**Driverless pallet carrier with a lifting roller deck**

**Who needs it and why**
- Factories and small warehouses that move pallets between roller conveyors of different heights. Today a driver and a stacker truck do it.

**Load and stations**
- One pallet, 1200 × 800 mm, with three bottom runners along its 800 mm side. Payload is 1000 kg, and the load is up to 900 mm high with its pallet.
- The pallet moves across the vehicle, to or from either side, in 5 s at most.
- Station rollers lie between 550 and 1400 mm above the floor. The full lift takes 20 s at most.

**Driving**
- 1 m/s, and an 8-hour shift on one charge. The site's docking chargers give 24 V.
- Indoors, on dry concrete that is out of flat by up to 10 mm. The driven and load-bearing wheels must keep contact.

**Limits**
- Length 2200 mm, width 950 mm, doorways 3.0 m high.
- Empty mass 1000 kg at most.
- Navigation marks hang 2.6 m above the floor and must stay in view over a raised load.

**People**
- Staff share the aisles. A stop control is needed at every corner.
- EN ISO 3691-4, EN 1570-1 and EN 619 apply.
- A loaded, raised deck must lock mechanically for work under it.

**Business**
- 40 vehicles a year; a middle-priced product, where cost matters but downtime matters more.
- The maker is a general machine builder that cuts, forms, machines, welds, paints and wires. Its regular suppliers cover castings, mouldings, gears, hydraulics and electronics.

**Design reasoning**

**A metre of lift from a low base**

The stations set the layout. The deck must come below 550 mm and rise above 1400 mm, with both flanks free so that the pallet can leave sideways. Whatever lifts it therefore lies under the deck.

A single scissor is the simplest answer. With arms of 1150 mm, closed to 124 mm, a rise of 850 mm takes it to 58°. Its feet are then only 610 mm apart under a 1200 mm pallet. A double scissor with the same arms reaches its top at 35° and still stands on 942 mm, so I take the double. Its two closed stages need 248 mm. The roller tops run from 494 to 1565 mm.

One hydraulic cylinder pushes between the two inner frames. Lift-off is the worst moment, because the deck rises 4.5 times as fast as the rod extends. With the payload, a 200 kg deck and half the arms, the weight is 12.7 kN, so the rod needs 57 kN. An 80 mm piston gives 70 kN at 140 bar, and lift-off takes 114 bar. A 10 l/min pump moves the rod at 33 mm/s, so 494 mm of travel takes 15 s. The oil takes 1.9 kW there. At a pump efficiency of 85% that is 2.2 kW at the shaft, all that the pump motor gives, with friction in pivots and hose left out. Its maker must confirm the short overload at lift-off, or it needs a larger motor. A hose-burst valve sits in the cylinder port.

The lock for service sizes the arms. An M24 screw on each side is run across the lower track, and the wheels rest against it. At 34.6° the thrust is 2 × 12.7 / tan 34.6° = 37 kN. The pallet stands forward of the raised scissor's middle, so the foot pivots carry only 5.4 kN of the weight, and each arm on them bends at its middle pivot with (37 kN × 326 mm − 5.4 kN × 473 mm) / 2 = 4.8 kN m. Box tube of 80 × 60 × 6 in S355 has about 26 cm³ there with the pivot hole deducted, which gives about 185 MPa, against a yield of 355. The middle pins carry 28 kN each. On 30 mm pins with two 25 mm bushes that is 19 MPa, at rest. Inner and outer arms pass 30.5 mm apart, to leave room for a finger.

**Passing the pallet sideways**

Five rollers of 89 mm lie along the vehicle, 184 mm apart, so the 800 mm runners of a centred pallet rest on all five. Each is rated at 500 kg, so two can carry the payload only while they share it evenly, and one alone can't. Chains join them from roller to roller, and one gearmotor drives the far roller. At 3% rolling resistance the pallet needs 294 N, or 13 N m at the roller; the drive gives 25 N m rated. At 0.23 m/s the last 768 mm takes 3.3 s.

The rollers' rear ends hang on an axle plate, 68 mm behind the deck's end plate on three posts, which leaves room for the chains. Photo-eyes look for the pallet's unbroken runners, and lift and traction are barred while it overhangs.

**Wheels that stay on the floor**

I considered two driven wheels amidships, steered by their speed difference. The scissor and the batteries fill that space, and a drive unit 650 mm tall doesn't fit under a deck whose underside comes down to 400 mm. One steered drive wheel at the cabinet end does fit. With two rocking bogies at the other end it makes three supports, so every load-bearing wheel stays down. The bogies allow 20 mm between their wheels. With a centred pallet, even if the whole 1900 kg stood on the four bogie wheels, each would carry 475 kg of its rated 600.

Three supports are narrow, though. At the pallet's centre the triangle is only 215 mm to each side, while the outer roller lies at 368 mm. If a station stands low, the vehicle keeps the whole load until the pallet's centre passes that roller. Two sprung castors, 283 mm off centre, catch the lean within 12 mm of travel. Each is rated at 400 kg; its load with the deck up and leaning is still to be worked out.

Rolling resistance of 2% asks 43 N m at the 230 mm drive wheel. A 1.5 kW motor through 30:1 gives 130 N m at 1.2 m/s. For steering at standstill I take the wheel's full rating of 1000 kg, friction of 0.7 and a mean arm of 19 mm: 130 N m. The steering drive gives 120 N m rated and 200 peak, enough for short turns. The gearbox hangs in a slewing bearing under a 20 mm plate.

The side beams are 50 × 100 × 6 box tube. With the deck up and the pallet centred, the front scissor wheels put about 2.1 kN m on the pair, or some 31 MPa in bending. The tracks stand about 140 mm inboard, which adds 0.5 kN m of twist a side, or 11 MPa in shear; S355 yields at 355.

**Seeing over the load**

A load of 900 mm on the raised deck reaches 2465 mm. The navigation scanner looks out between 2584 and 2624 mm, from a sheet-steel tower bolted and dowelled to the cabinet roof. Two laser scanners watch the load end, a camera under the tower's shelf watches the floor ahead of the cabinet, and a sensor on each side watches where the cabinet swings.

**Forty a year**

At this volume no piece pays for a mould or a press tool. Plates and covers are laser cut and folded, frames are sawn box tube and plate, welded, and the arms' pivots are bored in line after welding. So the shapes stay flat, with straight bends. Covers are 2 mm DC01, the main frames S355, the scissor's pins 42CrMo4, and the two steering gears are hobbed from C45. Rollers, floor wheels, bearings, bushes, motors, cylinder, pump, sensors and controls are catalogue parts. The battery maker builds stock cells into a stepped steel case.

Cables leave the cabinet through grommets and cross the load wheels in a trough on each side. Deck cables climb the near arms through eyes, and the oil hose takes the far side. The drive motor's cables drop along the steering axis, where they can twist by 90° each way.

The cabinet frame is welded first, so that the bearing seat can be faced from below; then it joins the chassis. Bogies and castors follow, and the drive unit comes up from underneath. The pinned scissor drops in and hooks into its tracks with a 33 mm move. Then come hood, pump and deck. The batteries slide in under it from the sides, because their tails would bar the way to the circlips of the deck's pivots. Tower and panels come last. For service the front cover lifts off its rail, and a hatch in the front bulkhead gives access to the drive wheel.

**Against the brief**

- Payload of 1000 kg: met for lifting a centred pallet. Handover to a station lower than the deck: missed at full payload, because the outer roller then carries all 1000 kg, twice its rating. Deck and station must be set level, so that the station's rollers take their share. A floor 10 mm out of flat can upset that and a pallet could fall, so before release both outer rollers must be changed for a type rated for 1000 kg, with rear bearings that still fit inside the sprockets; the outer axle post, the 8 mm end plate behind it, the loaded side of the raised scissor, one bogie and one castor are to be calculated and tested. Such a roller has still to be found or designed: each of its bearings takes about half the load, 4.9 kN, and the hub under the sprockets is only 45 mm across.
- Station heights: met, 494 to 1565 mm. Lift time: met, 15 s upward; lowering takes longer, because a regulator limits the oil flow and the last 200 mm creep at 15 mm/s. Handover: met, 3.3 s plus some 0.4 s for the start, of 5 s allowed.
- Speed: met, 1.2 m/s with the load end leading and the deck down. Missed with the cabinet ahead, at 0.3 m/s: that end needs a bumper or scanner fit for 1 m/s, unless the buyer's routes never ask for it, which is still to be asked.
- One shift: to be tested. I estimate 550 W × 8 h = 4.4 kWh. Two 24 V packs of 100 Ah would hold 4.8 kWh, but once aged they would need charging at the docks, which misses the single charge. To last the shift at 80% of their capacity, even if the vehicle draws a fifth more than I estimate, the packs must hold 1.2 × 4.4 / 0.8 = 6.6 kWh when new. So each has 140 Ah, which makes 6.7 kWh. That takes 22 litres a pack instead of 16, and the rest goes into a tail over the load wheels, 8 mm clear of a wheel at the top of its rocking. The packs' 24 V matches the docks, whose charging curve the buyer must confirm.
- Uneven floor: met for drive and load wheels; a castor may hang free over a dip.
- Length 1944 mm over the switch knob, width 856 mm over the rear stop buttons, height 2634 mm: met.
- Mass: my tally of the assemblies is about 900 kg, which meets the limit; to be weighed.
- Marks in view over the load: met.
- Stops at all four corners: met. The three standards: to be assessed. The scissor's flanks are open, and pressure-sensitive strips under the deck guard them. The skirt has no bumper, so the vehicle is held to 0.3 m/s with the cabinet ahead.
- Mechanical lock: met for a centred load, though each screw takes ten turns by hand. For a pallet stuck at the deck's edge it isn't shown: the arms and screw on the loaded side must be worked out before release.
- Price: not costed; suppliers' quotes and shop hours are needed. Downtime: not shown; the times to change wear parts are to be measured.

The stronger outer rollers aren't in the model yet: it still has the ones rated at 500 kg.

design.py (build123d, millimetres) builds the pieces and their assembly, and ends with product, the parts list, where each made piece names the folder of its shop programs. Its other words: bodies: what moves as one, the first standing still; joins: how the copies of a body hold; joints: a tree, each at 0 in the pose drawn; stops: copies that meet at the end of a range; loops: pins that close a linkage; couples: gears, screws, belts and cables; rolls: how it runs on the floor; springs: their two ends; cables: drawn only; order: each copy with the way it comes from, and how far; show: about six seconds of the product at work; along: threaded on before the wire is fixed; carries: the load of its use; yearly: how many are made in a year; spec: the ratings, loads, sizes and flows of such a product; drives: what moves each axis; tools: tool points with their payload; tolerances: datums, sizes and fits that matter, by piece. Part 1 of 6:

FILE: design.py
"""Driverless pallet carrier: steered drive wheel, hydraulic double scissor lift, roller deck and sensor tower."""
import math

from build123d import *


# x runs from the cabinet's front to the load end. Side -1 is the near one, and its copies come first.
X, Y, Z = Vector(1, 0, 0), Vector(0, 1, 0), Vector(0, 0, 1)
SIDES = (-1, 1)
UP = (Align.CENTER, Align.CENTER, Align.MIN)
DOWN = (Align.CENTER, Align.CENTER, Align.MAX)
PITCH = {3: 0.5, 4: 0.7, 5: 0.8, 6: 1, 8: 1.25, 10: 1.5, 12: 1.75, 16: 2, 24: 3}
TAP_DRILL = {3: 2.5, 4: 3.3, 5: 4.2, 6: 5, 8: 6.8, 10: 8.5, 12: 10.2, 16: 14, 24: 21}
CLEAR = {3: 3.4, 4: 4.5, 5: 5.5, 6: 6.6, 8: 9, 10: 11, 12: 13.5}
CLINCH = {4: (5.4, 7.9), 5: (6.4, 8.7)}  # self-clinching nuts: hole, body
LEAD_IN = 0.5
BEND_R = {2: 2.5, 3: 4, 4: 5}  # inside radius for each sheet thickness

# Covers
HALF = 420
FLOOR_GAP = 35
SKIN = 2
INSIDE = HALF - SKIN
CHAMFER = 55
CABINET_X = 285
CABINET_TOP = 935
CABINET = [(HALF, FLOOR_GAP), (HALF, 700), (375, 870), (270, CABINET_TOP)]  # half of the outline: y, z
SEAM_Z = 190
SKIRT_T = 4
PANEL_X = 303  # seam between hood and side panel
BASE_TOP = 375
BASE_SHOULDER = 20
BASE_LEDGE = 75  # a finger's width from the deck beams
CORNER_X = 1652
REAR_RETURN, REAR_CHAMFER = 40, (80, 60)  # the rear panel wraps round the corners: along the flank, then x and y of its facet
REAR_X = CORNER_X + REAR_RETURN + REAR_CHAMFER[0]
REAR_TOP = BASE_TOP - 4
SIDE_SENSOR, SIDE_SENSOR_L = (175, 237), 30  # x, z; it watches the room beside the cabinet
CHEEK_SCREWS = [(320, 60), (320, 288)]
BEAM_SCREWS = [(535, 85), (1565, 70), (1607, 70)]
POST_SCREWS = [(1565, 318), (1607, 318)]
REAR_SCREWS = [(s * y, z) for s in SIDES for y, z in ((315, 65), (315, 250), (130, 270))]  # y, z
CORNER_SCREW_Z = (140, 180)  # on the rear chamfers
CORNER_PLATE, CORNER_PLATE_Z = (50, 100), 145
SPARE_HOLE_Z = 115  # for a marker lamp, behind that plate

# Controls on the front cover: y, z
PANEL_HOLE = 22.3  # IEC 60947-5-1, 22 mm devices
SCREEN, SCREEN_SIZE, SCREEN_CUT = (170, 652), (230, 185), (200, 155)
SCREEN_SCREWS = (214, 169)
BUTTON_PLATE, BUTTON_PLATE_SIZE = (-112, 655), (225, 165)
BUTTON_PLATE_SCREWS = (205, 145)
BUTTON_PITCH = (52, 62)
BUTTONS = [(BUTTON_PLATE[0] + (1.5 - k) * BUTTON_PITCH[0], BUTTON_PLATE[1] + row * BUTTON_PITCH[1]) for row in (0.5, -0.5) for k in range(4)]
LEGEND_T = 2
KEY_SWITCH, KEY_PLATE_SIZE = (-278, 722), (96, 82)
MAIN_SWITCH = (-290, 643)
SOUNDER = (-280, 523)
LATCHES = [(s * 222, 218) for s in SIDES]
KEEPER, KEEPER_Y = (8, 20, 8), -20  # the latch's cam hooks under it
HOOK_W, HOOK_T = 40, 4
RAIL_TOP, RAIL_D = 830, 16  # the cover hangs on this rail
STOP_REAR_Z, STOP_REAR_IN = 300, 10  # height, and inboard from the middle of the facet
RATING_PLATE_X, RATING_PLATE_SIZE = 165, (135, 70)
FRONT_LABEL, FRONT_LABEL_SIZE = (0, 269), (215, 110)
SIDE_LABEL, SIDE_LABEL_SIZE = (477, 300), (86, 56)  # x, z

# Chassis
BEAM = (50, 100, 6)  # box tube: wide, high, wall
BEAM_TOP = FLOOR_GAP + BEAM[1]
BEAM_Y = INSIDE - BEAM[0] / 2
BEAM_IN = INSIDE - BEAM[0]
PLATE_T = 10
FRONT_BULKHEAD_X, REAR_BULKHEAD_X = 350, 1640
BEAM_X = FRONT_BULKHEAD_X + PLATE_T
STANDOFF_L = REAR_X - SKIN - REAR_BULKHEAD_X - PLATE_T  # they carry the rear panel
CHEEK_X = CHAMFER + 1
DRIVE_PLATE_Z, DRIVE_PLATE_T = 331, 20
DRIVE_PLATE_TOP = DRIVE_PLATE_Z + DRIVE_PLATE_T
WALL_T = 6
WALL_X = CABINET_X - WALL_T
ROOF_Z = CABINET_TOP - SKIN - PLATE_T
POST, POST_X, POST_Y = (40, 40, 3), 84, 215
HOOK_Y = POST_Y - (POST[1] + HOOK_W) / 2 - 0.5  # the posts locate the front cover sideways
PANEL_POST_TOP = 350
OUTRIGGER_X = (470, 660, 1200)
DUCT_D, SMALL_DUCT_D, LEAD_HOLE = 56, 44, 25  # holes for grommets
DUCT_Y = 370
DUCT_DOWN = (185, DUCT_Y)  # x, y of the cable ways in the drive plate
DUCT_BACK = (DUCT_Y, 255)  # y, z of those in the front bulkhead
DUCT_REAR = (288, 195)  # and in the rear one
FOOT_DUCT_Z, UNION_D = 172, 18  # there the deck's cables and the hose come back in, to climb the scissor
HOIST_D, CHEEK_HOIST, REAR_HOIST = 16, (326, 175), (345, 300)  # threads for hoist rings, to lift or tow; x, z and y, z
ISOLATOR_AT, ISOLATOR_SCREWS = (100, 335), 84  # x, y
SERVICE_SOCKET_AT, SERVICE_SOCKET_SCREWS = (100, 157), 84  # x, y
REST_PAD = (50, 40, 8)  # the lowered deck lies on four pads, each on a seat of its own size
REAR_REST = (REAR_BULKHEAD_X + PLATE_T / 2, 286)  # x, y: under the outer deck beams
FRONT_REST, LANDING_IN = (399, 319), 266  # beside the way of the upper wheels, under a plate that reaches in to this y
TONGUE_Y = (263, 318)  # the rear bulkhead rises there to the seats
HATCH_Z, HATCH_WINDOW, HATCH_SIZE, HATCH_SCREWS = 170, (300, 160), (380, 180), (360, 120)  # the way to the drive wheel

# Steered drive unit
DRIVE_X = 175
DRIVE_WHEEL_D, DRIVE_WHEEL_W = 230, 75
AXLE_Z = DRIVE_WHEEL_D / 2
WHEEL_BOLT_R, WHEEL_WEB = 40, 12
LAYSHAFT_Y, HELICAL_RATIO, BEVEL_RATIO = 70, 4, 7.5
MODULE, RING_TEETH, PINION_TEETH, BACKLASH = 3, 90, 18, 0.2
RING_T, PINION_T = 20, 22
SLEW_D, SLEW_OD, SLEW_H = 120, 240, 31
SLEW_SEAT, SLEW_SEAT_DEEP = 243, 1  # faced after welding
SLEW_Z = DRIVE_PLATE_Z + SLEW_SEAT_DEEP - SLEW_H
RING_Z = SLEW_Z - RING_T
SLEW_INNER_R, SLEW_OUTER_R = 73, 106
DOWEL_D = 8
NECK_TOP, NECK_SCREW_R, SINK_D = 366, 44, 18.4
MOTOR_Z = NECK_TOP + PLATE_T
MOTOR_SCREW_R, MOTOR_PILOT, PILOT_PLAY = 72.5, 50, 0.03  # motor and gearbox are centred in one bore of the motor plate
STEER_Y = -MODULE * (RING_TEETH + PINION_TEETH) / 2
STEER_RATIO, STEER_SCREWS, STEER_NECK = 40, 66, 60
PINION_Z = RING_Z - 1
VANE_R, BUFFER_ANGLE, SWITCH_ANGLE = 102, 119, 105  # the vane reaches the switches at 91 degrees and the buffers at 96
BUFFER = (28, 18, 25)  # rubber, steel sleeve, high
SWITCH_SCREWS = 26
END_WASHER = (28, 8.4, 5)
SHAFT_D, KEY_W, KEY_FLOOR, KEY_TOP = 20, 6, 6.5, 12.8  # DIN 6885 key 6 x 6 in a 20 mm shaft

# Castors and bogies
CASTOR_Y, CASTOR_D, CASTOR_TRAIL, CASTOR_SCREWS = 283, 125, 40, (64, 84)
CASTOR_PLATE_T, CASTOR_TRAVEL = 15, 12
LOAD_WHEEL_D = 150  # diameter over the tread
LOAD_WHEEL_W = 50  # tread width
LOAD_WHEEL_HUB = 60  # hub length over the bearings' inner rings, between the fork's cheeks
LOAD_WHEEL_BORE = 20  # bearings' bore, for the axle
LOAD_WHEEL_SEAT = 47  # bearings' outside diameter
LOAD_WHEEL_WIDE = 14  # width of one bearing
LOAD_WHEEL_BOSS = 57  # hub diameter
LOAD_WHEEL_RIM = 130  # diameter under the tread
LOAD_WHEEL_WALL = 6.0  # thickness of web, ribs and rim
LOAD_WHEEL_RIBS = 6  # ribs a side
BOGIE_X, BOGIE_SPAN = 1430, 210
BOGIE_Z = LOAD_WHEEL_D / 2
BOGIE_T, BOGIE_COLLAR = 12, 10
BOGIE_OUT = BEAM_IN - BOGIE_COLLAR
BOGIE_GRIP = LOAD_WHEEL_HUB + 2 * BOGIE_T
BOGIE_Y = BOGIE_OUT - BOGIE_GRIP / 2
BOGIE_PIN, BOGIE_BUSH, BOGIE_SHOULDER, BOGIE_FILLET = 40, 44, 56, 2
BOGIE_AXLE, AXLE_WAY, PULLER_D = 20, 25, 10  # an axle is drawn out through the side beam, by a thread in its head
BOGIE_PIVOT_R, BOGIE_END_R = 40, 30  # of the cheeks; at the end of the rock, a flank lies flat under its stop
BOGIE_STOP_X, BOGIE_STOP_T, BOGIE_STOP_LEG = 85, 20, 32
BOGIE_ROCK = math.degrees(math.asin((BOGIE_PIVOT_R - BOGIE_END_R) / (BOGIE_SPAN / 2)))

# Roller deck
DECK_Z = 400
DECK_X0, DECK_X1, END_T = 400, 1696, 8
DECK_BEAM = (80, 80, 4)
FILLER_W = 109  # strips on the beams close the rollers' nips to under 5 mm, EN 619
CHAIN_PITCH, SPROCKET_TEETH, LOOP_LINKS, DRIVE_LINKS = 12.7, 15, 44, 34  # ISO 606 08B-1
TOOTH_ANGLE = 360 / SPROCKET_TEETH
ROLLER_PITCH = (LOOP_LINKS - SPROCKET_TEETH) / 2 * CHAIN_PITCH
ROLLER_Y = [k * ROLLER_PITCH for k in range(-2, 3)]
DECK_BEAM_Y = [(k + 0.5) * ROLLER_PITCH for k in range(-2, 2)]
ROLLER_D, ROLLER_WALL, ROLLER_L, ROLLER_Z, ROLLER_GAP = 88.9, 4, 1280, 450, 4
DECK_TOP = ROLLER_Z + ROLLER_D / 2
AXLE_FLATS, AXLE_NOSE, AXLE_SCREW = 17, 11, 12  # an axle floats by its flats in the front plate, and is screwed to the axle plate
AXLE_POST, POST_SPOTS = (30, 68), [(y, ROLLER_Z) for y in DECK_BEAM_Y[:1] + DECK_BEAM_Y[2:]]
AXLE_PLATE_X = DECK_X1 + END_T + AXLE_POST[1]
SPROCKET_L, SPROCKET_T, SPROCKET_HUB = 28, 7.2, 45
ROW_X = [AXLE_PLATE_X - 36, AXLE_PLATE_X - 12]  # of the chains
SPROCKET_KEY_L, SHORT_KEY_L = 25, 18
DRIVE_SPAN, DRIVE_SLOPE = (DRIVE_LINKS - SPROCKET_TEETH) / 2 * CHAIN_PITCH, 2 * TOOTH_ANGLE
GEARMOTOR = (ROLLER_Y[-1] - DRIVE_SPAN * math.cos(math.radians(DRIVE_SLOPE)), ROLLER_Z + DRIVE_SPAN * math.sin(math.radians(DRIVE_SLOPE)))
GEARMOTOR_SCREWS, GEARMOTOR_FOOT, GEARMOTOR_H, CHAIN_TAKE_UP = (100, 72), 8, 70, 6
WEAR_STRIP = (44, 760, 3)  # under the chains
GUIDE_X0 = CABINET_X + 26  # a finger's width from the cabinet, EN 1570-1
GUIDE_STEP = 485  # the ledge lies under the rollers' tops
GUIDE_X1, GUIDE_BOTTOM, GUIDE_TOP, GUIDE_T = 368, 397, 660, 3
EYE_RECESS = 1
RUB_RAIL, RUB_RAIL_Z, FLARE = (750, 21, 10), 503, 15  # long, proud, thick: the rails lead the pallet in
GUIDE_SCREWS = [(326, z) for z in (465, 610, 638)]  # x, z
GUARD = [(DECK_X1, 407), (1905, 407), (1905, 540), (1842, 600), (DECK_X1, 600)]  # x, z
GUARD_BOTTOM, GUARD_TOP = GUARD[0][1], GUARD[-1][1]  # what overhangs the base stays more than 30 above it, for fingers
TAB, TAB_L, TAB_HOLE = (20, 8), 30, 12
TABS = [(s * 200, GUARD_TOP - SKIN, -1) for s in SIDES] + [(s * ROLLER_PITCH / 2, GUARD_BOTTOM + SKIN, 1) for s in SIDES]
EYE_D, EYE, COUPLER = 18, (368, 555), (1762, 555)  # M18 x 1; y, z in the end plate and x, z in the caps
RUNNER_EYE = (390, 506)  # these see the pallet's runner, which has no gap: one covered and one clear means that it overhangs
EYES = [(s * y, z) for y, z in (EYE, RUNNER_EYE) for s in SIDES]
DECK_DUCT, DECK_DUCT_X = (DECK_BEAM_Y[1], ROLLER_Z), 1630  # the deck's cables pass through one beam
TRIP_EDGE = (30, 14)  # wide, high: safety edges all round under the deck, EN 1570-1
NIP_GUARD, CARRIER_FLANGE = 7, 30  # their carrier ends square, so far outboard of the outer roller's axis and 4 under the roller, EN 619
EDGE_Y = ROLLER_Y[-1] + NIP_GUARD - TRIP_EDGE[0] / 2
END_EDGE_L, REAR_EDGE_X = 820, REAR_X + 5

# Double scissor
ARM_L, ARM, ARM_END = 1150, (80, 60, 6), 35  # between the pins; box tube: high, wide, wall; beyond a pin
STAGE = 124  # height of one closed stage
ARM_TILT = math.degrees(math.asin(STAGE / ARM_L))
BOSS, BOSS_HOLE, BOSS_PROUD = (48.3, 10), 48.5, (3, 14)  # thick-walled tube; it stands further out towards the other arm
WASHER_T, SIDE_PLAY = 1.5, 1
PIN_END_PLAY = 2 * SIDE_PLAY  # to the circlips, so that the thrust washers take the side load
BOSS_L, BOSS_GAP = ARM[1] + sum(BOSS_PROUD), WASHER_T + SIDE_PLAY
ARM_Y = 105  # inside of the inner arms
OUTER_Y = ARM_Y + ARM[1] + 2 * BOSS_PROUD[1] + BOSS_GAP  # and of the outer ones: they pass 30 apart, EN 1570-1
BOSS_Y, GRIP = ARM_Y - BOSS_PROUD[0], 2 * BOSS_L + BOSS_GAP
OUTSIDE_Y = BOSS_Y + GRIP
PIN_D, BUSH_D, BUSH_L, PIN_PLAY, PIN_PRESS, END_PLAY = 30, 34, 25, 0.05, 0.04, 0.8  # the lands of the wheel axles are s6 in H7
KEEPER_D, KEEPER_R, RAM_KEEPER_R = 5, 19.5, 24  # the pins slide in, and a screw through the head holds each
LUG_R, LUG_T = 40, BUSH_L
LAYER = LUG_T + BOSS_GAP
LONG_BOSS_L = GRIP - LAYER
TRACK, TRACK_L, TRACK_WHEEL_D, TRACK_WHEEL_W, WHEEL_RECESS_D = (80, 40, 8), 326, 62.5, 32, 44
TRACK_WHEEL_HUB = BUSH_L + PIN_END_PLAY - END_PLAY
TRACK_ROOT = 2  # radius in the corners of the milled raceway, and chamfer of the wheels
TRACK_MITRE, TRACK_ENTRY = 7, 33  # the unloaded flange is cut back, so that the wheels are hooked in by a short move
TRACK_Y = OUTSIDE_Y - LUG_T + 1.5  # open side of the lower tracks, whose backs guide the wheels sideways
TRACK_PLAY = TRACK[0] - 2 * TRACK[2] - TRACK_WHEEL_D
PACKER = (30, 20)  # between the upper tracks and the deck
PIVOT_X = 1580
PIVOT_Z = DECK_Z - PACKER[1] - TRACK[2] - TRACK_WHEEL_D / 2 - 2 * STAGE
PIVOT_PLATE = (360, 100, 15)  # the foot pivots are welded and bored on a plate of their own, and bolted to the rear bulkhead
PIVOT_SCREWS = [(s * y, k * 30) for s in SIDES for y in (45, 105) for k in SIDES]
BULKHEAD_RIB = (810, 80, 25)  # long, deep behind the pivot plate, deep at its ends
WHEEL_X = PIVOT_X - ARM_L * math.cos(math.radians(ARM_TILT))
CROSS_X = (PIVOT_X + WHEEL_X) / 2
TRACK_X, TRACK_Z = 590, PIVOT_Z + TRACK_PLAY / 2  # of its middle
# For work under the raised deck, a service pin on each side is screwed in from outside, across the track ahead of its wheel.
SERVICE_D, SERVICE_L, SERVICE_TRAVEL, SERVICE_KEY_HOLE = 24, 120, 30, 30
SLEEVE_D, SLEEVE_L, SLEEVE_THREAD, SLEEVE_SEAT = 50, BEAM_IN - TRACK_Y - TRACK[1], 45, (38, 8)
YOKE, YOKE_AT, BRACE_AT = (120, 60, 6), 105, 850  # these tubes keep the two sides in step
RAM_AT, RAM_OFF = 210, 30  # cylinder pins, along and off the inner arms
RAM_PIN, RAM_BUSH, RAM_EYE_W, RAM_LUG_T, RAM_CLOSED, RAM_TRAVEL = 35, 39, 30, 15, 760, 500
RAM_GRIP = RAM_EYE_W + 2 + 2 * RAM_LUG_T
CIRCLIP = {20: (19, 1.2, 4), 30: (28.6, 1.5, 5), 40: (37.5, 1.75, 6)}  # DIN 471: groove, thickness, lug
PIN_HEAD, PIN_TIP = 5, 5

# Batteries, power pack and sensors in the base
BATTERY, BATTERY_Y, BATTERY_FOOT = (700, 105, 215), 360, 4
BATTERY_TAIL, BATTERY_WAIST = (345, 30), (32, 49)  # long, and up from the pack's bottom, to clear the load wheels; long and wide, to leave a way to the rear screws
BATTERY_X = (OUTRIGGER_X[0] + OUTRIGGER_X[2]) / 2
BATTERY_SCREWS = (OUTRIGGER_X[2] - OUTRIGGER_X[0], 2 * (BEAM_Y - BATTERY_Y))
TRAY_T = 3
TROUGH_W, TROUGH_WALL, TROUGH_LIP = 34, 98, 25  # between scissor and battery, it carries the cables over the load wheels
TROUGH_X, TROUGH_Z, TROUGH_BAR = (OUTRIGGER_X[0] - 10, REAR_BULKHEAD_X - 20), 180, 20
TROUGH_IN = DUCT_REAR[0] - TROUGH_W / 2
HOSE_D, HOSE_BORE, HOSE_R, HOSE_HOLE = 15, 8, 65, 32  # ISO 11237 R17, DN 8, which bends to 55; its ends pass the grommets
HOSE_DOWN = (100, -388)  # x, y: through the drive plate, outside the way by which the tank comes out
HOSE_LOW, HOSE_FALL_Y = 205, -120  # it dips under the cables there, and behind the rear bulkhead falls to its union from this y
CLIP_BAND, CLIP_W, CLIP_SCREW, CLIP_PITCH, CLIPS = 2.5, 15, 18, 300, 4
HOSE_BACK = (-TROUGH_IN - SKIN - CLIP_BAND - HOSE_D / 2, 250)  # y, z: through both bulkheads, along the near trough's wall
UNION_LEG, HOSE_NUT, HOSE_SEAT = 28, 9, 10  # of an elbow, to its tip; how far a nut goes onto it, and where the hose begins
PACK, PACK_SCREWS = (-285, 600), 82  # y, z
SCANNER_X, SCANNER_Y, SCANNER_Z, SCANNER_SCREWS, BRACKET_T = REAR_X + 18, 180, 110, 60, 4
BRACKET_SCREW_Z = 150
CHARGER_Z, CHARGER_SCREWS = 270, 160
HEIGHT_SENSOR, WIRE_X, WIRE_Y = (45, 240), REAR_BULKHEAD_X - 40, 68
TANK, TANK_AT, TANK_WALL = (168, 139, 201), (-85, 11.5), 3  # it holds the 2.5 litres that the cylinder takes, and a reserve
DOWN_SWITCH, DOWN_SWITCH_L, DOWN_GAP = (1686, -292), 60, 3.5  # x, y; two nuts set it under the flat of a deck beam, where it is sure to 6.5
SWITCH_TAB, SWITCH_TAB_Z = (55, 44, 4), 356
CABLE_EYE, CABLE_EYE_L, EYE_STUB_D, EYE_GAP = (42, 2), 20, 12, 3  # the eyes of the outer arm pass the inner one
EYE_R = CABLE_EYE[0] / 2
CLIMB_Y = ARM_Y - EYE_GAP - EYE_R  # cables climb the near side of the scissor, the hose the far side
HOSE_EYE = 490  # along the lower inner arm: it leaves the hose room to follow the cylinder's swing
ROOF_EYE, BULKHEAD_EYE = (140, 100, ROOF_Z - EYE_R), (FRONT_BULKHEAD_X - EYE_R, 200, 309)

# Electronics plate: y, z, wide, high, deep
HEAT_PLATE_T, EAR_T, EAR = 6, 3, 7
HEAT_PLATE_X = WALL_X - HEAT_PLATE_T
HEAT_PLATE_SCREWS = [(-60, 645), (-170, 900), (262, 385), (262, 885)]
MOTOR_CONTROLLER, MOTOR_CONTROLLERS = (116, 170, 55), [(192, 485), (328, 485)]
SERVO_DRIVE, SERVO_DRIVES = (70, 120, 45), [(195, 745), (285, 745)]
COMPUTER, COMPUTERS = (190, 130, 60), [(-100, 730)]
CONTACTOR, CONTACTORS = (56, 84, 70), [(165, 630), (235, 630), (105, 660)]  # two for the drives, one for charging
FUSE, FUSES = (110, 64, 70), [(335, 630)]
WIRE_SENSOR = (64, 96, 56)
BOARD, BOARD_AT, BOARD_SCREWS, BOARD_LIFT = (150, 70, 1.6), (77, 755), (140, 60), 10
BOARD_WASHER = (7, 3.2, 0.5)  # it keeps the standoff's stud off the wall
BOARD_INLET, BOARD_INPUTS = (-54, 26), (4, 26)  # plugs
BOARD_PLUGS = {name: ((k - 3) * 18, -25) for k, name in enumerate(("SOUNDER", "SPOTS", "FAR", "NEAR", "STOP", "BRAKE", "VALVE"))}
RAIL_UNITS = {"Safety controller": 90, "Motion monitor": 45, "Safety relay": 24, "Input module": 70, "Ethernet switch": 50, "Converter": 60, "Precharge module": 24, "Servo fuses": 36}  # widths
END_CLAMP = 10
DIN_RAIL_L, DIN_RAIL_AT, DIN_RAIL_SCREWS = 460, (30, 850), 440  # EN 60715, 35 x 7.5

# Sensor tower, in its own leaning frame
FOOT_T = 10
TOWER_X, TOWER_LEAN, TOWER_H, TOWER_D, TOWER_T = 108, 2, 1620, 160, 3
TOWER_FOOT_Y, TOWER_TOP_Y = 223, 151
TOWER_TAPER = math.degrees(math.atan((TOWER_FOOT_Y - TOWER_TOP_Y) / TOWER_H))
WINDOW_FOOT_Y, WINDOW_TOP_Y, WINDOW_H = 137, 113, 1345
WINDOW_TAPER = math.degrees(math.atan((WINDOW_FOOT_Y - WINDOW_TOP_Y) / WINDOW_H))
SHELF_TOP, SHELF_T, EAR_Y = 1410, 8, 112
TOWER_FLANGE = 36
FACE_SCREW_Z, FACE_SCREW_IN = (75, 1260), 22
FOOT_X, FOOT_Y = (88, 283), (108, 256)
FOOT_BOLTS = [(x, 241) for x in (125, 188, 251)] + [(x, 121) for x in (125, 251)]
FOOT_DOWEL = (188, 121)  # the tower comes back to its surveyed place
FOOT_TIE_X, FOOT_TIE_W = 120, 30
LINER_SCREW = (87, 490)
TOWER_DUCT, ROOF_DUCT_D = (160, 180), 50
SHELF_DUCT, SHELF_DUCT_D = (100, 134), 28
LEVEL_X, LEVEL_SCREWS, LEVEL_LIFT, LEVEL_T = 70, (104, 150), 34, 8
SPACER = (16, 3)
NAVIGATOR_SCREWS = (80, 80)
RADIO_AT, RADIO, RADIO_SCREWS = (77, 1078), (132, 245, 42), (100, 261)
SOCKET_X, SOCKET_Z = (-27, 27), 29
SIDE_LAMP_AT = (80, 1463)
SPOT_Y, SPOT_Z, SPOT_DIP = 92, 1376, 36
CAMERA_X, CAMERA_SCREWS, CAMERA_DIP = 60, 100, 20  # under the shelf, it watches the floor ahead of the cabinet only

# The load
PALLET, PALLET_X = (1200, 800, 172), 1028
CARTON, CARTON_X, STRAP_X = (1170, 770, 725), 1003, (770, 1320)


def at(x, y, z, axis=Z, ref=None):
    """A place whose z points along axis and whose x points along ref."""
    return Location(Plane((x, y, z), x_dir=ref or (X if abs(axis.X) < 0.5 else Y), z_dir=axis))


def across(x):
    """Place of a plate that is drawn in y and z, and starts at x."""
    return at(x, 0, 0, X, Y)


def along(y, thickness):
    """Place of a plate that is drawn in x and z, and reaches outward from y."""
    return at(0, y + thickness * (y > 0), 0, -Y, X)


def grid(size, centre=(0, 0)):
    return [(centre[0] + a * size[0] / 2, centre[1] + b * size[1] / 2) for a in SIDES for b in SIDES]


def ring(radius, count, start=0):
    return [polar(radius, start + k * 360 / count) for k in range(count)]


def polar(radius, angle):
    return (radius * math.cos(math.radians(angle)), radius * math.sin(math.radians(angle)))


def both_halves(half):
    """An outline that is symmetric in its first coordinate, from its positive half."""
    return list(half) + [(-a, b) for a, b in reversed(half)]


def turn_at(points, k):
    """Angle by which a line of points turns left at point k; none at its ends."""
    if k in (0, len(points) - 1):
        return 0
    a, b = Vector(points[k]) - Vector(points[k - 1]), Vector(points[k + 1]) - Vector(points[k])
    return math.atan2(a.cross(b).Z, a.dot(b))


def inset(points, by):
    """The line of points that runs parallel on the left."""
    moved = []
    for k, point in enumerate(points):
        way = (Vector(points[max(k, 1)]) - Vector(points[max(k, 1) - 1])).normalized()
        moved.append(tuple(Vector(point) + Z.cross(way) * by - way * by * math.tan(turn_at(points, k) / 2))[:2])
    return moved


def folded(points, t):
    """Section of a folded sheet that lies on the left of a line of points."""
    inner = inset(points, t)
    with BuildSketch() as section:
        Polygon(*points, *reversed(inner), align=None)
        for k in range(1, len(points) - 1):
            outside, inside = (points[k], inner[k]) if turn_at(points, k) > 0 else (inner[k], points[k])
            fillet(section.vertices().sort_by_distance((*inside, 0))[0], BEND_R[t])
            fillet(section.vertices().sort_by_distance((*outside, 0))[0], BEND_R[t] + t)
    return section.sketch


def flange_plane(a, b, angle, t):
    """Outer face of a flange that is bent up from the edge a to b of a sheet on XY; z points into the metal."""
    edge, radius = (Vector(b) - Vector(a)).normalized(), BEND_R[t] + t
    out, (cos, sin) = edge.cross(Z), polar(1, angle)
    return Plane((Vector(a) + Vector(b)) / 2 + out * radius * sin + Z * radius * (1 - cos), x_dir=-edge, z_dir=Z * cos - out * sin)


def flange(a, b, angle, reach, t, spread=(0, 0)):
    """The bend and its flange, which widens by spread at a and at b."""
    half, edge = (Vector(b) - Vector(a)).length / 2, (Vector(b) - Vector(a)).normalized()
    with BuildPart() as part:
        with BuildSketch(Plane((Vector(a) + Vector(b)) / 2, x_dir=edge, z_dir=edge.cross(Z))):
            Rectangle(2 * half, t, align=(Align.CENTER, Align.MIN))
        revolve(axis=Axis(Vector(a) + Z * (BEND_R[t] + t), -edge), revolution_arc=angle)
        with BuildSketch(flange_plane(a, b, angle, t)):
            Polygon((-half, 0), (half, 0), (half + spread[0], reach), (-half - spread[1], reach), align=None)
        extrude(amount=t)
    return part.part


def box_section(wide, high, wall):
    """Cold-formed box tube, EN 10219."""
    with BuildSketch() as section:
        RectangleRounded(wide, high, 2 * wall)
        RectangleRounded(wide - 2 * wall, high - 2 * wall, wall, mode=Mode.SUBTRACT)
    return section.sketch


def annulus(outer, inner):
    with BuildSketch() as section:
        Circle(outer / 2)
        Circle(inner / 2, mode=Mode.SUBTRACT)
    return section.sketch


def half_section(*points):
    """Section of a turned piece, from points (diameter, z)."""
    with BuildSketch(Plane.XZ) as section:
        Polygon(*[(d / 2, z) for d, z in points], align=None)
    return section.sketch


def gear_section(teeth):
    """Spur gear of 20 degrees, with a tooth on +x."""
    pressure, pitch = math.radians(20), MODULE * teeth / 2
    base, root, tip = pitch * math.cos(pressure), pitch - 1.25 * MODULE, pitch + MODULE
    involute = lambda r: math.tan(math.acos(min(base / r, 1))) - math.acos(min(base / r, 1))
    half = lambda r: math.degrees((math.pi * MODULE / 2 - BACKLASH) / 2 / pitch + involute(pitch) - involute(r))
    start = max(base, root)
    radii = [start + (tip - start) * f for f in (0, 0.1, 0.3, 0.55, 0.8, 1)]
    with BuildSketch() as section:
        with BuildLine():
            for middle in (k * 360 / teeth for k in range(teeth)):
                for s in SIDES:
                    Spline(*[polar(r, middle + s * half(r)) for r in radii])
                    if start > root:
                        Line(polar(root, middle + s * half(start)), polar(start, middle + s * half(start)))
                RadiusArc(polar(tip, middle - half(tip)), polar(tip, middle + half(tip)), -tip)
                RadiusArc(polar(root, middle + half(start)), polar(root, middle + 360 / teeth - half(start)), -root)
        make_face()
    return section.sketch


def bores(part, *diameters):
    """The rims of a part's holes."""
    return part.edges().filter_by(GeomType.CIRCLE).filter_by(lambda edge: any(abs(2 * edge.radius - d) < 0.01 for d in diameters))


def blind_thread(d, deep):
    """What a blind tapped hole takes away, under z = 0."""
    with BuildPart() as hole:
        Cylinder(d / 2, deep, align=DOWN)
        Cylinder(TAP_DRILL[d] / 2, deep + 3 * PITCH[d], align=DOWN)
    return hole.part


def ears(size):
    """Fixing holes of an electrical unit."""
    return grid((size[0] - 2 * EAR, size[1] - 2 * EAR))


def two_ears(size):
    return ears(size)[::3]


# ---------------------------------------------------------------- covers

COVER_SETBACK = (BEND_R[SKIN] + SKIN) * math.tan(math.radians(22.5))
COVER_FLAT = inset(both_halves([(HALF, SEAM_Z + 1)] + CABINET[1:]), CHAMFER + COVER_SETBACK)
COVER_REACH = (CHAMFER - 1) * math.sqrt(2) - COVER_SETBACK
SHOULDER = Vector(CABINET[3]) - Vector(CABINET[2])
REAR_HALF = [(REAR_X, HALF - REAR_CHAMFER[1]), (CORNER_X + REAR_RETURN, HALF), (CORNER_X, HALF)]
REAR_LINE = [(x, -y) for x, y in reversed(REAR_HALF)] + REAR_HALF


def corner_facet(side):
    """Middle of the front cover's upper corner facet, facing out."""
    k = 2 if side > 0 else 4
    return flange_plane(COVER_FLAT[k], COVER_FLAT[k + 1], 45, SKIN).location * at(0, COVER_REACH / 2, 0, -Z)


def rear_facet(side, z, inboard=0):
    """A place on a corner facet of the rear panel, facing out."""
    long, deep = REAR_CHAMFER
    return at(REAR_X - long / 2, side * (HALF - deep / 2), z, Vector(deep, side * long).normalized(), Vector(-side * long, deep)) * Pos(-side * inboard, 0, 0)


def make_hood():
    with BuildPart() as hood:
        extrude(Plane.YZ.offset(CHAMFER + 0.5) * folded(both_halves(CABINET), SKIN), PANEL_X - CHAMFER - 1.5, dir=X)
        with BuildSketch(Plane.XZ):
            with Locations((CABINET_X, BASE_TOP - BASE_SHOULDER)):
                Rectangle(PANEL_X, CABINET_TOP, align=Align.MIN)
        extrude(amount=HALF, both=True, mode=Mode.SUBTRACT)
        with BuildSketch(Plane.XZ):
            with Locations(SIDE_SENSOR):
                Circle(EYE_D / 2 + 1)
        extrude(amount=HALF, both=True, mode=Mode.SUBTRACT)
        with BuildSketch(Plane.XY.offset(CABINET_TOP)):
            with Locations([(x, s * y) for x, y in FOOT_BOLTS for s in SIDES]):
                Circle(CLEAR[12] / 2)
            with Locations([(TOWER_DUCT[0], s * TOWER_DUCT[1]) for s in SIDES]):
                Circle(ROOF_DUCT_D / 2)
            with Locations([(FOOT_DOWEL[0], s * FOOT_DOWEL[1]) for s in SIDES]):
                Circle(CLEAR[10] / 2)
        extrude(amount=-SKIN, mode=Mode.SUBTRACT)
    return hood.part


def make_front_cover():
    relief = 0.5
    with BuildPart() as cover:
        with BuildSketch():
            Polygon(*COVER_FLAT, align=None)
            with Locations(SCREEN):
                RectangleRounded(*SCREEN_CUT, 3, mode=Mode.SUBTRACT)
            with Locations(grid(SCREEN_SCREWS, SCREEN)):
                Circle(CLEAR[4] / 2, mode=Mode.SUBTRACT)
            with Locations(*BUTTONS, KEY_SWITCH, MAIN_SWITCH, SOUNDER, *LATCHES):
                Circle(PANEL_HOLE / 2, mode=Mode.SUBTRACT)
            with Locations(grid(BUTTON_PLATE_SCREWS, BUTTON_PLATE)):
                Circle(CLINCH[4][0] / 2, mode=Mode.SUBTRACT)
        extrude(amount=SKIN)
        # The facets meet in mitres, which are welded and ground flush.
        mitre = [(COVER_REACH + BEND_R[SKIN]) / math.sqrt(2) * math.tan(turn_at(COVER_FLAT, k) / 2) for k in range(len(COVER_FLAT))]
        for k, (a, b) in enumerate(zip(COVER_FLAT, COVER_FLAT[1:])):
            way = (Vector(b) - Vector(a)).normalized()
            a, b = Vector(a) + way * relief * bool(mitre[k]), Vector(b) - way * relief * bool(mitre[k + 1])
            add(flange(a, b, 45, COVER_REACH, SKIN, [m and m + relief - 0.1 for m in mitre[k:k + 2]]))
        with Locations([corner_facet(s) for s in SIDES]):
            Hole(PANEL_HOLE / 2, 2 * SKIN)
    return cover.part


def make_cover_hook():
    behind = POST_X + RAIL_D / 2 + 0.2
    with BuildPart() as hook:
        extrude(folded([(SKIN, 36), (SKIN, 0), (behind, 0), (behind, -22)], HOOK_T), HOOK_W, dir=Z)
    return hook.part


def make_skirt():
    end = CHEEK_X - SKIRT_T / math.sqrt(2)
    half = [(end, HALF - CHAMFER + end), (0, HALF - CHAMFER)]
    with BuildPart() as skirt:
        extrude(folded(half + [(x, -y) for x, y in reversed(half)], SKIRT_T), SEAM_Z - 1 - FLOOR_GAP, dir=Z)
    return skirt.part


def make_side_panel():
    line = [(HALF, FLOOR_GAP), (HALF, BASE_TOP - BASE_SHOULDER), (HALF - BASE_SHOULDER, BASE_TOP), (HALF - BASE_LEDGE, BASE_TOP)]
    with BuildPart() as panel:
        extrude(Plane.YZ.offset(PANEL_X) * folded(line, SKIN), CORNER_X - 2 - PANEL_X, dir=X)
        with BuildSketch(Plane.XZ):
            with Locations(CHEEK_SCREWS + BEAM_SCREWS + POST_SCREWS):
                Circle(CLEAR[6] / 2 + 0.7)
            with Locations((TRACK_X, TRACK_Z)):
                Circle(SERVICE_KEY_HOLE / 2)
        extrude(amount=-HALF, mode=Mode.SUBTRACT)
    return panel.part


def make_near_side_panel():
    far = make_side_panel()
    with BuildPart() as panel:
        add(mirror(far, Plane.XZ, mode=Mode.PRIVATE))
    return panel.part


def make_panel_plug():
    rim = SERVICE_KEY_HOLE + 2
    return turned([(0, 0.6), (rim, 0.6), (rim + 1, 0), (SERVICE_KEY_HOLE, 0), (SERVICE_KEY_HOLE, -SKIN), (rim, -SKIN), (SERVICE_KEY_HOLE - 1, -SKIN - 1.5), (0, -SKIN - 1.5)])


def make_rear_panel():
    corner, drop = math.hypot(*REAR_CHAMFER) / 2, BASE_TOP - BASE_SHOULDER - REAR_TOP
    with BuildPart() as panel:
        extrude(Pos(0, 0, FLOOR_GAP) * folded(REAR_LINE, SKIN), REAR_TOP - FLOOR_GAP, dir=Z)
        with BuildSketch(Plane.YZ.offset(REAR_X)):
            with Locations([(s * SCANNER_Y, SCANNER_Z + 36) for s in SIDES]):
                RectangleRounded(120, 110, 8)
            with Locations(REAR_SCREWS):
                Circle(CLEAR[6] / 2 + 0.7)
            with Locations([(s * CHARGER_SCREWS / 2, CHARGER_Z) for s in SIDES]):
                Circle(CLINCH[5][0] / 2)
            with Locations((0, CHARGER_Z)):
                SlotOverall(100, 30)
        extrude(amount=-SKIN, mode=Mode.SUBTRACT)
        for s in SIDES:
            with BuildSketch(Plane(rear_facet(s, REAR_TOP))):
                with Locations((-s * STOP_REAR_IN, STOP_REAR_Z - REAR_TOP), (0, SPARE_HOLE_Z - REAR_TOP)):
                    Circle(PANEL_HOLE / 2)
                with Locations([(0, z - REAR_TOP) for z in CORNER_SCREW_Z]):
                    Circle(CLINCH[5][0] / 2)
            extrude(amount=SKIN, both=True, mode=Mode.SUBTRACT)
            with BuildSketch(Plane(rear_facet(s, REAR_TOP))):  # the corner falls to the side panel's shoulder
                Polygon((s * (corner - 32), 0), (s * (corner - 4), drop), (s * (corner + REAR_RETURN), drop), (s * (corner + REAR_RETURN), 0), align=None)
            extrude(amount=REAR_RETURN, both=True, mode=Mode.SUBTRACT)
    return panel.part


def make_corner_plate():
    with BuildPart() as plate:
        with BuildSketch():
            RectangleRounded(*CORNER_PLATE, 4)
            with Locations([(0, z - CORNER_PLATE_Z) for z in CORNER_SCREW_Z]):
                Circle(CLEAR[5] / 2, mode=Mode.SUBTRACT)
        extrude(amount=SKIN)
    return plate.part


def make_button_plate():
    with BuildPart() as plate:
        with BuildSketch():
            RectangleRounded(*BUTTON_PLATE_SIZE, 4)
            with GridLocations(*BUTTON_PITCH, 4, 2):
                Circle(PANEL_HOLE / 2, mode=Mode.SUBTRACT)
            with Locations(grid(BUTTON_PLATE_SCREWS)):
                Circle(CLEAR[4] / 2, mode=Mode.SUBTRACT)
        extrude(amount=LEGEND_T)
    return plate.part


def make_key_plate():
    with BuildPart() as plate:
        with BuildSketch():
            RectangleRounded(*KEY_PLATE_SIZE, 4)
            Circle(PANEL_HOLE / 2, mode=Mode.SUBTRACT)
        extrude(amount=LEGEND_T)
    return plate.part


def make_rating_plate():
    with BuildPart() as plate:
        with BuildSketch():
            RectangleRounded(*RATING_PLATE_SIZE, 4)
        extrude(amount=LEGEND_T)
    return plate.part


def label(wide, high):
    with BuildPart() as film:
        with BuildSketch():
            RectangleRounded(wide, high, 3)
        extrude(amount=0.4)
    return film.part


def make_front_label():
    return label(*FRONT_LABEL_SIZE)


def make_side_label():
    return label(*SIDE_LABEL_SIZE)


# ---------------------------------------------------------------- sensor tower

TOWER = Pos(TOWER_X, 0, CABINET_TOP + FOOT_T) * Rot(0, -TOWER_LEAN, 0)
FOOT_DROP = math.tan(math.radians(TOWER_LEAN))  # feet and shelf are level, so they fall away in the tower's frame
SHELF = Pos((TOWER * Pos(0, 0, SHELF_TOP)).position)


def tower_y(z):
    return TOWER_FOOT_Y - z * math.tan(math.radians(TOWER_TAPER))


def column(side):
    """Frame of a column's shell: its web's outside is y = 0."""
    return Pos(0, side * TOWER_FOOT_Y, 0) * Rot(side * TOWER_TAPER, 0, 0)


FACE_SCREWS = [(s * (tower_y(z) - FACE_SCREW_IN), z) for s in SIDES for z in FACE_SCREW_Z]


def tower_shell(side):
    x0, x1, lip = TOWER_T, TOWER_D - TOWER_T, -side * TOWER_FLANGE
    line = [(x1, lip), (x1, 0), (x0, 0), (x0, lip)][::side]
    own = column(side).inverse()
    with BuildPart() as shell:
        extrude(Pos(0, 0, -20) * folded(line, TOWER_T), TOWER_H + 20, dir=Z)
        split(bisect_by=Plane(own * Rot(0, TOWER_LEAN, 0)), keep=Keep.TOP)
        with Locations([own * at(0, y, z, -X) for y, z in FACE_SCREWS if y * side > 0]):
            Hole(CLINCH[5][0] / 2, 3 * TOWER_T)
        with BuildSketch(Plane.XZ):
            with Locations(SIDE_LAMP_AT):
                Circle(PANEL_HOLE / 2)
            if side < 0:
                with Locations(grid(RADIO_SCREWS, RADIO_AT)):
                    Circle(CLINCH[4][0] / 2)
                with Locations(RADIO_AT):
                    Circle(LEAD_HOLE / 2)
        extrude(amount=TOWER_T, both=True, mode=Mode.SUBTRACT)
    return shell.part


def make_near_tower_shell():
    return tower_shell(-1)


def make_far_tower_shell():
    return tower_shell(1)


def tower_face(bottom):
    half = [(WINDOW_TOP_Y, WINDOW_H), (WINDOW_FOOT_Y, bottom), (tower_y(bottom), bottom), (TOWER_TOP_Y, TOWER_H), (TOWER_TOP_Y - 24, TOWER_H), (EAR_Y, SHELF_TOP)]
    with BuildSketch() as face:
        Polygon(*both_halves(half), align=None)
        fillet(face.vertices().filter_by(lambda v: WINDOW_H - 1 < v.Y < SHELF_TOP + 1), 4)
    return face.sketch


def make_tower_front():
    with BuildPart() as face:
        extrude(tower_face(1), TOWER_T, dir=Z)
        with Locations(FACE_SCREWS):
            Hole(CLEAR[6] / 2)
    return face.part


def make_tower_back():
    with BuildPart() as face:
        extrude(tower_face(-(TOWER_D - TOWER_T) * FOOT_DROP), TOWER_T, dir=Z)
        with Locations([(s * SPOT_Y, SPOT_Z) for s in SIDES]):
            Hole(PANEL_HOLE / 2)
    return face.part


def make_tower_liner():
    x0, x1 = TOWER_T, TOWER_D - TOWER_T
    top = (SHELF_TOP - SHELF_T) / math.cos(math.radians(WINDOW_TAPER)) - 0.04
    with BuildPart() as liner:
        with BuildSketch():
            Polygon((x0, 0.03 - x0 * FOOT_DROP), (x1, 0.03 - x1 * FOOT_DROP), (x1, top - x1 * FOOT_DROP), (x0, top - x0 * FOOT_DROP), align=None)
            with Locations((TOWER_D / 2, SPOT_Z)):
                Circle(LEAD_HOLE / 2, mode=Mode.SUBTRACT)  # for the spot lamp's lead
            with Locations(LINER_SCREW):
                Circle(5 / 2, mode=Mode.SUBTRACT)
        extrude(amount=TOWER_T)
    return liner.part


def make_tower_shelf():
    ends = (2 * TOWER_T + BEND_R[TOWER_T], TOWER_D - 2 * TOWER_T - BEND_R[TOWER_T])
    half = [(x, tower_y(SHELF_TOP - x * FOOT_DROP) - TOWER_T - 0.01) for x in ends]
    with BuildPart() as shelf:
        with BuildSketch():
            Polygon(*[(x, -y) for x, y in half], *reversed(half), align=None)
            with Locations((TOWER_D / 2, 0)):
                Rectangle(TOWER_D - 2 * TOWER_T - 1, 2 * (tower_y(SHELF_TOP) - TOWER_FLANGE - 2))
            with Locations([(SHELF_DUCT[0], s * SHELF_DUCT[1]) for s in SIDES]):
                Circle(SHELF_DUCT_D / 2, mode=Mode.SUBTRACT)
            with Locations(grid(LEVEL_SCREWS, (LEVEL_X, 0))):
                Circle(8 / 2, mode=Mode.SUBTRACT)
            with Locations([(CAMERA_X, s * CAMERA_SCREWS / 2) for s in SIDES]):
                Circle(6 / 2, mode=Mode.SUBTRACT)
        extrude(amount=SHELF_T)
    return shelf.part


def make_tower_foot():
    with BuildPart() as foot:
        with BuildSketch():
            with Locations((sum(FOOT_X) / 2, sum(FOOT_Y) / 2)):
                RectangleRounded(FOOT_X[1] - FOOT_X[0], FOOT_Y[1] - FOOT_Y[0], 8)
            with Locations(FOOT_BOLTS):
                Circle(CLEAR[10] / 2 + 0.5, mode=Mode.SUBTRACT)
            with Locations(TOWER_DUCT):
                Circle(SMALL_DUCT_D / 2, mode=Mode.SUBTRACT)
            with Locations(FOOT_DOWEL):
                Circle(DOWEL_D / 2, mode=Mode.SUBTRACT)
        extrude(amount=FOOT_T)
    return foot.part


def make_foot_tie():
    with BuildPart() as tie:
        Box(FOOT_TIE_W, 2 * FOOT_Y[0], FOOT_T, align=UP)
    return tie.part


def make_levelling_plate():
    with BuildPart() as plate:
        with BuildSketch():
            RectangleRounded(LEVEL_SCREWS[0] + 26, LEVEL_SCREWS[1] + 26, 8)
            with Locations(grid(LEVEL_SCREWS)):
                Circle(CLEAR[8] / 2, mode=Mode.SUBTRACT)
            with Locations(grid(NAVIGATOR_SCREWS)):
                Circle(CLEAR[6] / 2, mode=Mode.SUBTRACT)
        extrude(amount=LEVEL_T)
    return plate.part


def make_levelling_spacer():  # the last tenths of a degree are shimmed under these
    with BuildPart() as spacer:
        extrude(annulus(SPACER[0], SPACER[0] - 2 * SPACER[1]), LEVEL_LIFT)
    return spacer.part


def make_navigation_scanner():
    with BuildPart() as scanner:
        Box(120, 116, 172, align=UP)
        fillet(scanner.edges().filter_by(Axis.Z), 10)
        chamfer(scanner.edges().group_by(Axis.Z)[-1], 6)
        with Locations(at(60, 0, 35, X)):
            with GridLocations(30, 0, 2, 1):
                Cylinder(8, 12, align=UP)  # M12 sockets for supply and Ethernet
        with Locations(grid(NAVIGATOR_SCREWS)):
            Hole(6 / 2, 12)
    return scanner.part


def make_navigation_window():
    with BuildPart() as window:
        revolve(half_section((0, 172), (76, 172), (76, 184), (62, 188), (56, 228), (44, 238), (0, 238)))
    return window.part


CAMERA_HEAD = Pos(0, 0, -50) * Rot(0, CAMERA_DIP, 0)


def make_safety_camera():
    with BuildPart() as camera:
        with BuildSketch():
            RectangleRounded(40, CAMERA_SCREWS + 16, 5)
            with GridLocations(0, CAMERA_SCREWS, 1, 2):
                Circle(CLEAR[6] / 2, mode=Mode.SUBTRACT)
        extrude(amount=-4)
        Box(30, 60, 20, align=DOWN)
        with Locations(CAMERA_HEAD):
            Box(70, 80, 66)
            with Locations((0, 0, -33)):
                Box(56, 66, 1, align=UP, mode=Mode.SUBTRACT)  # its pane
    return camera.part


def make_radio():
    wide, high, deep = RADIO
    with BuildPart() as radio:
        Box(wide, high, deep, align=UP)
        chamfer(radio.edges().group_by(Axis.Z)[-1], 3)
        with Locations([(-wide / 2, (k - 5) * 21, deep - 8) for k in range(11)]):
            Box(12, 9, 16, mode=Mode.SUBTRACT)  # cooling ribs
        with BuildSketch():
            with Locations(grid(RADIO_SCREWS)):
                RectangleRounded(18, 18, 4)
                Circle(CLEAR[4] / 2, mode=Mode.SUBTRACT)
        extrude(amount=EAR_T)
        with Locations([at(x, high / 2, SOCKET_Z, Y) for x in SOCKET_X]):
            Cylinder(8, 12, align=UP)  # N sockets, 5/8-24
        with Locations((-7, 0, deep), (26, 0, deep)):
            Cylinder(7, 1.5, align=UP)  # status lamps
        Cylinder(8, 14, align=DOWN)  # M12 socket for Ethernet and supply, inside the column
    return radio.part


def make_antenna():
    with BuildPart() as antenna:
        revolve(half_section((0, 0), (16, 0), (16, -10), (20, -10), (20, 20), (10, 40), (8, 396), (5, 400), (0, 400)))
    return antenna.part

def make_side_lamp():
    with BuildPart() as lamp:
        with BuildSketch():
            RectangleRounded(88, 84, 26)
        extrude(amount=20)
        fillet(lamp.edges().group_by(Axis.Z)[-1], 15)
        Cylinder(11, 18, align=DOWN)
    return lamp.part


SPOT_HEAD = Pos(0, 36, 98) * Rot(SPOT_DIP, 0, 0)


def make_spot_lamp():
    with BuildPart() as lamp:
        revolve(SPOT_HEAD * half_section((0, -36), (50, -36), (74, -22), (80, 26), (86, 26), (86, 36), (0, 36)), Axis(SPOT_HEAD))
        Cylinder(18, 6, align=UP)
        Cylinder(11, 18, align=DOWN)
        with BuildSketch(Plane.YZ):  # its own arm
            Polygon((-10, 6), (10, 6), (44, 85), (14, 85), align=None)
        extrude(amount=10, both=True)
    return lamp.part


def make_spot_lens():
    with BuildPart() as lens:
        revolve(half_section((0, 36), (72, 36), (66, 39), (30, 42), (0, 42)))
    return lens.part


# ---------------------------------------------------------------- controls


def control(bezel, high, deep):
    """A compact 22 mm device: bezel in front of the panel, threaded barrel with its contacts behind."""
    with BuildPart() as body:
        Cylinder(bezel / 2, high, align=UP)
        chamfer(body.edges().sort_by(Axis.Z)[-1], 1.5)
        Cylinder(11, 18, align=DOWN)
        Box(16, 13, deep, align=DOWN)
    return body.part


def make_push_button():
    return control(30, 9, 42)


def make_button_lens():
    with BuildPart() as lens:
        with Locations((0, 0, 9)):
            Cylinder(12, 4, align=UP)
        fillet(lens.edges().sort_by(Axis.Z)[-1], 2)
    return lens.part


def make_selector():
    with BuildPart() as selector:
        add(control(30, 9, 42))
        with BuildSketch():
            SlotOverall(30, 10, rotation=45)
        extrude(amount=27)
    return selector.part


def make_key_switch():
    with BuildPart() as switch:
        add(control(32, 12, 42))
        with BuildSketch(Plane.YZ):  # the key
            with Locations((0, 23)):
                RectangleRounded(24, 24, 6)
        extrude(amount=2, both=True)
    return switch.part


def make_main_switch():
    with BuildPart() as switch:
        Box(66, 66, 7, align=UP)
        fillet(switch.edges().filter_by(Axis.Z), 5)
        add(control(40, 9, 48))
    return switch.part


def make_main_switch_knob():
    with BuildPart() as knob:
        with BuildSketch(Plane.XY.offset(9)):
            Circle(26)
        extrude(amount=12)
        with BuildSketch(Plane.XY.offset(9)):
            SlotOverall(58, 14)
        extrude(amount=30)
    return knob.part


def make_sounder():
    with BuildPart() as sounder:
        add(control(62, 12, 36))
        with Locations((0, 0, 12)):
            Hole(15, 4)
    return sounder.part


def make_sounder_cap():
    with BuildPart() as cap:
        with Locations((0, 0, 8)):
            Cylinder(15, 7, align=UP)
        chamfer(cap.edges().sort_by(Axis.Z)[-1], 2)
    return cap.part


def make_stop_button():
    with BuildPart() as body:
        revolve(half_section((0, 0), (68, 0), (68, 3), (60, 7), (34, 9), (30, 16), (0, 16)))
        add(control(24, 10, 42))
    return body.part


def make_stop_button_head():
    with BuildPart() as head:
        with Locations((0, 0, 28)):
            Cylinder(20, 16, align=UP)
        fillet(head.edges().sort_by(Axis.Z)[-1], 8)
        with Locations((0, 0, 16)):
            Cylinder(10, 12, align=UP)
    return head.part


def make_panel_nut():
    with BuildPart() as nut:
        with BuildSketch():
            RegularPolygon(27 / 2, 6, major_radius=False)
            Circle(11, mode=Mode.SUBTRACT)
        extrude(amount=3)
    return nut.part


def make_latch():
    with BuildPart() as latch:
        with BuildSketch():
            with Locations((0, 32)):
                SlotOverall(108, 32, rotation=90)
        extrude(amount=9)
        with BuildSketch():  # the handle, folded down
            with Locations((0, 26)):
                SlotOverall(80, 18, rotation=90)
        extrude(amount=13)
        with Locations((0, 72, 0)):
            Cylinder(7, 11, align=UP)  # release button
        Cylinder(11, 18, align=DOWN)
    return latch.part


def make_latch_cam():  # it draws the cover in by pressing on the skirt, and hooks under the keeper
    with BuildPart() as cam:
        with BuildSketch(Plane.YZ):
            Polygon((9, -18), (-20, -18), (-32, -SKIRT_T), (-46, -SKIRT_T), (-46, -SKIRT_T - 3), (-33, -SKIRT_T - 3), (-21, -21), (9, -21), align=None)
        extrude(amount=9, both=True)
        with Locations((0, SEAM_Z - 1 - KEEPER[2] - LATCHES[0][1], -SKIRT_T)):
            Box(KEEPER[1] / 2 - KEEPER_Y, 9, 3, align=(Align.MIN, Align.MAX, Align.MAX))
    return cam.part


def make_latch_keeper():
    with BuildPart() as keeper:
        Box(*KEEPER, align=(Align.MIN, Align.CENTER, Align.MAX))
    return keeper.part


def make_screen():
    with BuildPart() as screen:
        Box(*SCREEN_SIZE, 12, align=UP)
        fillet(screen.edges().filter_by(Axis.Z), 6)
        chamfer(screen.edges().group_by(Axis.Z)[-1], 2)
        with Locations((0, 0, 12)):
            Box(186, 140, 2, align=DOWN, mode=Mode.SUBTRACT)
        Box(SCREEN_CUT[0] - 4, SCREEN_CUT[1] - 4, 42, align=DOWN)
        with Locations(grid(SCREEN_SCREWS)):
            Hole(4 / 2, 8)
    return screen.part


def make_screen_glass():
    with BuildPart() as glass:
        with Locations((0, 0, 10)):
            Box(185, 139, 1.5, align=UP)
    return glass.part


def make_screen_catch():
    with BuildPart() as catch:
        with Locations((0, SCREEN_SIZE[1] / 2 + 17, 0)):
            Box(48, 34, 14, align=UP)
        chamfer(catch.edges().group_by(Axis.Z)[-1], 4)
    return catch.part


# ---------------------------------------------------------------- chassis


def make_side_beam():
    with BuildPart() as beam:
        extrude(Plane.YZ * box_section(*BEAM), REAR_BULKHEAD_X - BEAM_X)
        with BuildSketch(Plane.XZ):  # through both walls, so that one piece serves both sides
            with Locations([(x - BEAM_X, z - BEAM_TOP + BEAM[1] / 2) for x, z in BEAM_SCREWS]):
                Circle(6 / 2)
            with Locations((BOGIE_X - BEAM_X, BOGIE_Z - BEAM_TOP + BEAM[1] / 2)):
                Circle(BOGIE_PIN / 2)
                with GridLocations(BOGIE_SPAN, 0, 2, 1):
                    Circle(AXLE_WAY / 2)
            with Locations((TRACK_X - BEAM_X, TRACK_Z - BEAM_TOP + BEAM[1] / 2)):
                Circle(SLEEVE_SEAT[0] / 2)
        extrude(amount=BEAM[0], both=True, mode=Mode.SUBTRACT)
        with Locations([(x - BEAM_X, 0, BEAM[1] / 2) for x in OUTRIGGER_X[::2]]):
            Hole(6 / 2, 2 * BEAM[2])
    return beam.part


def make_outrigger():
    with BuildPart() as tube:
        extrude(Plane.XZ * box_section(*BEAM), BEAM_IN - TRACK_Y - TRACK[1])
        with Locations((0, BEAM_Y - BATTERY_SCREWS[1] - BEAM_IN, BEAM[1] / 2)):
            Hole(6 / 2, 2 * BEAM[2])
    return tube.part


def make_panel_post():
    with BuildPart() as post:
        extrude(box_section(BEAM[1], BEAM[0], BEAM[2]), PANEL_POST_TOP - BEAM_TOP)
        with BuildSketch(Plane.XZ):
            with Locations([(x - REAR_BULKHEAD_X + BEAM[1] / 2, z - BEAM_TOP) for x, z in POST_SCREWS]):
                Circle(6 / 2)
        extrude(amount=BEAM[0], both=True, mode=Mode.SUBTRACT)
    return post.part
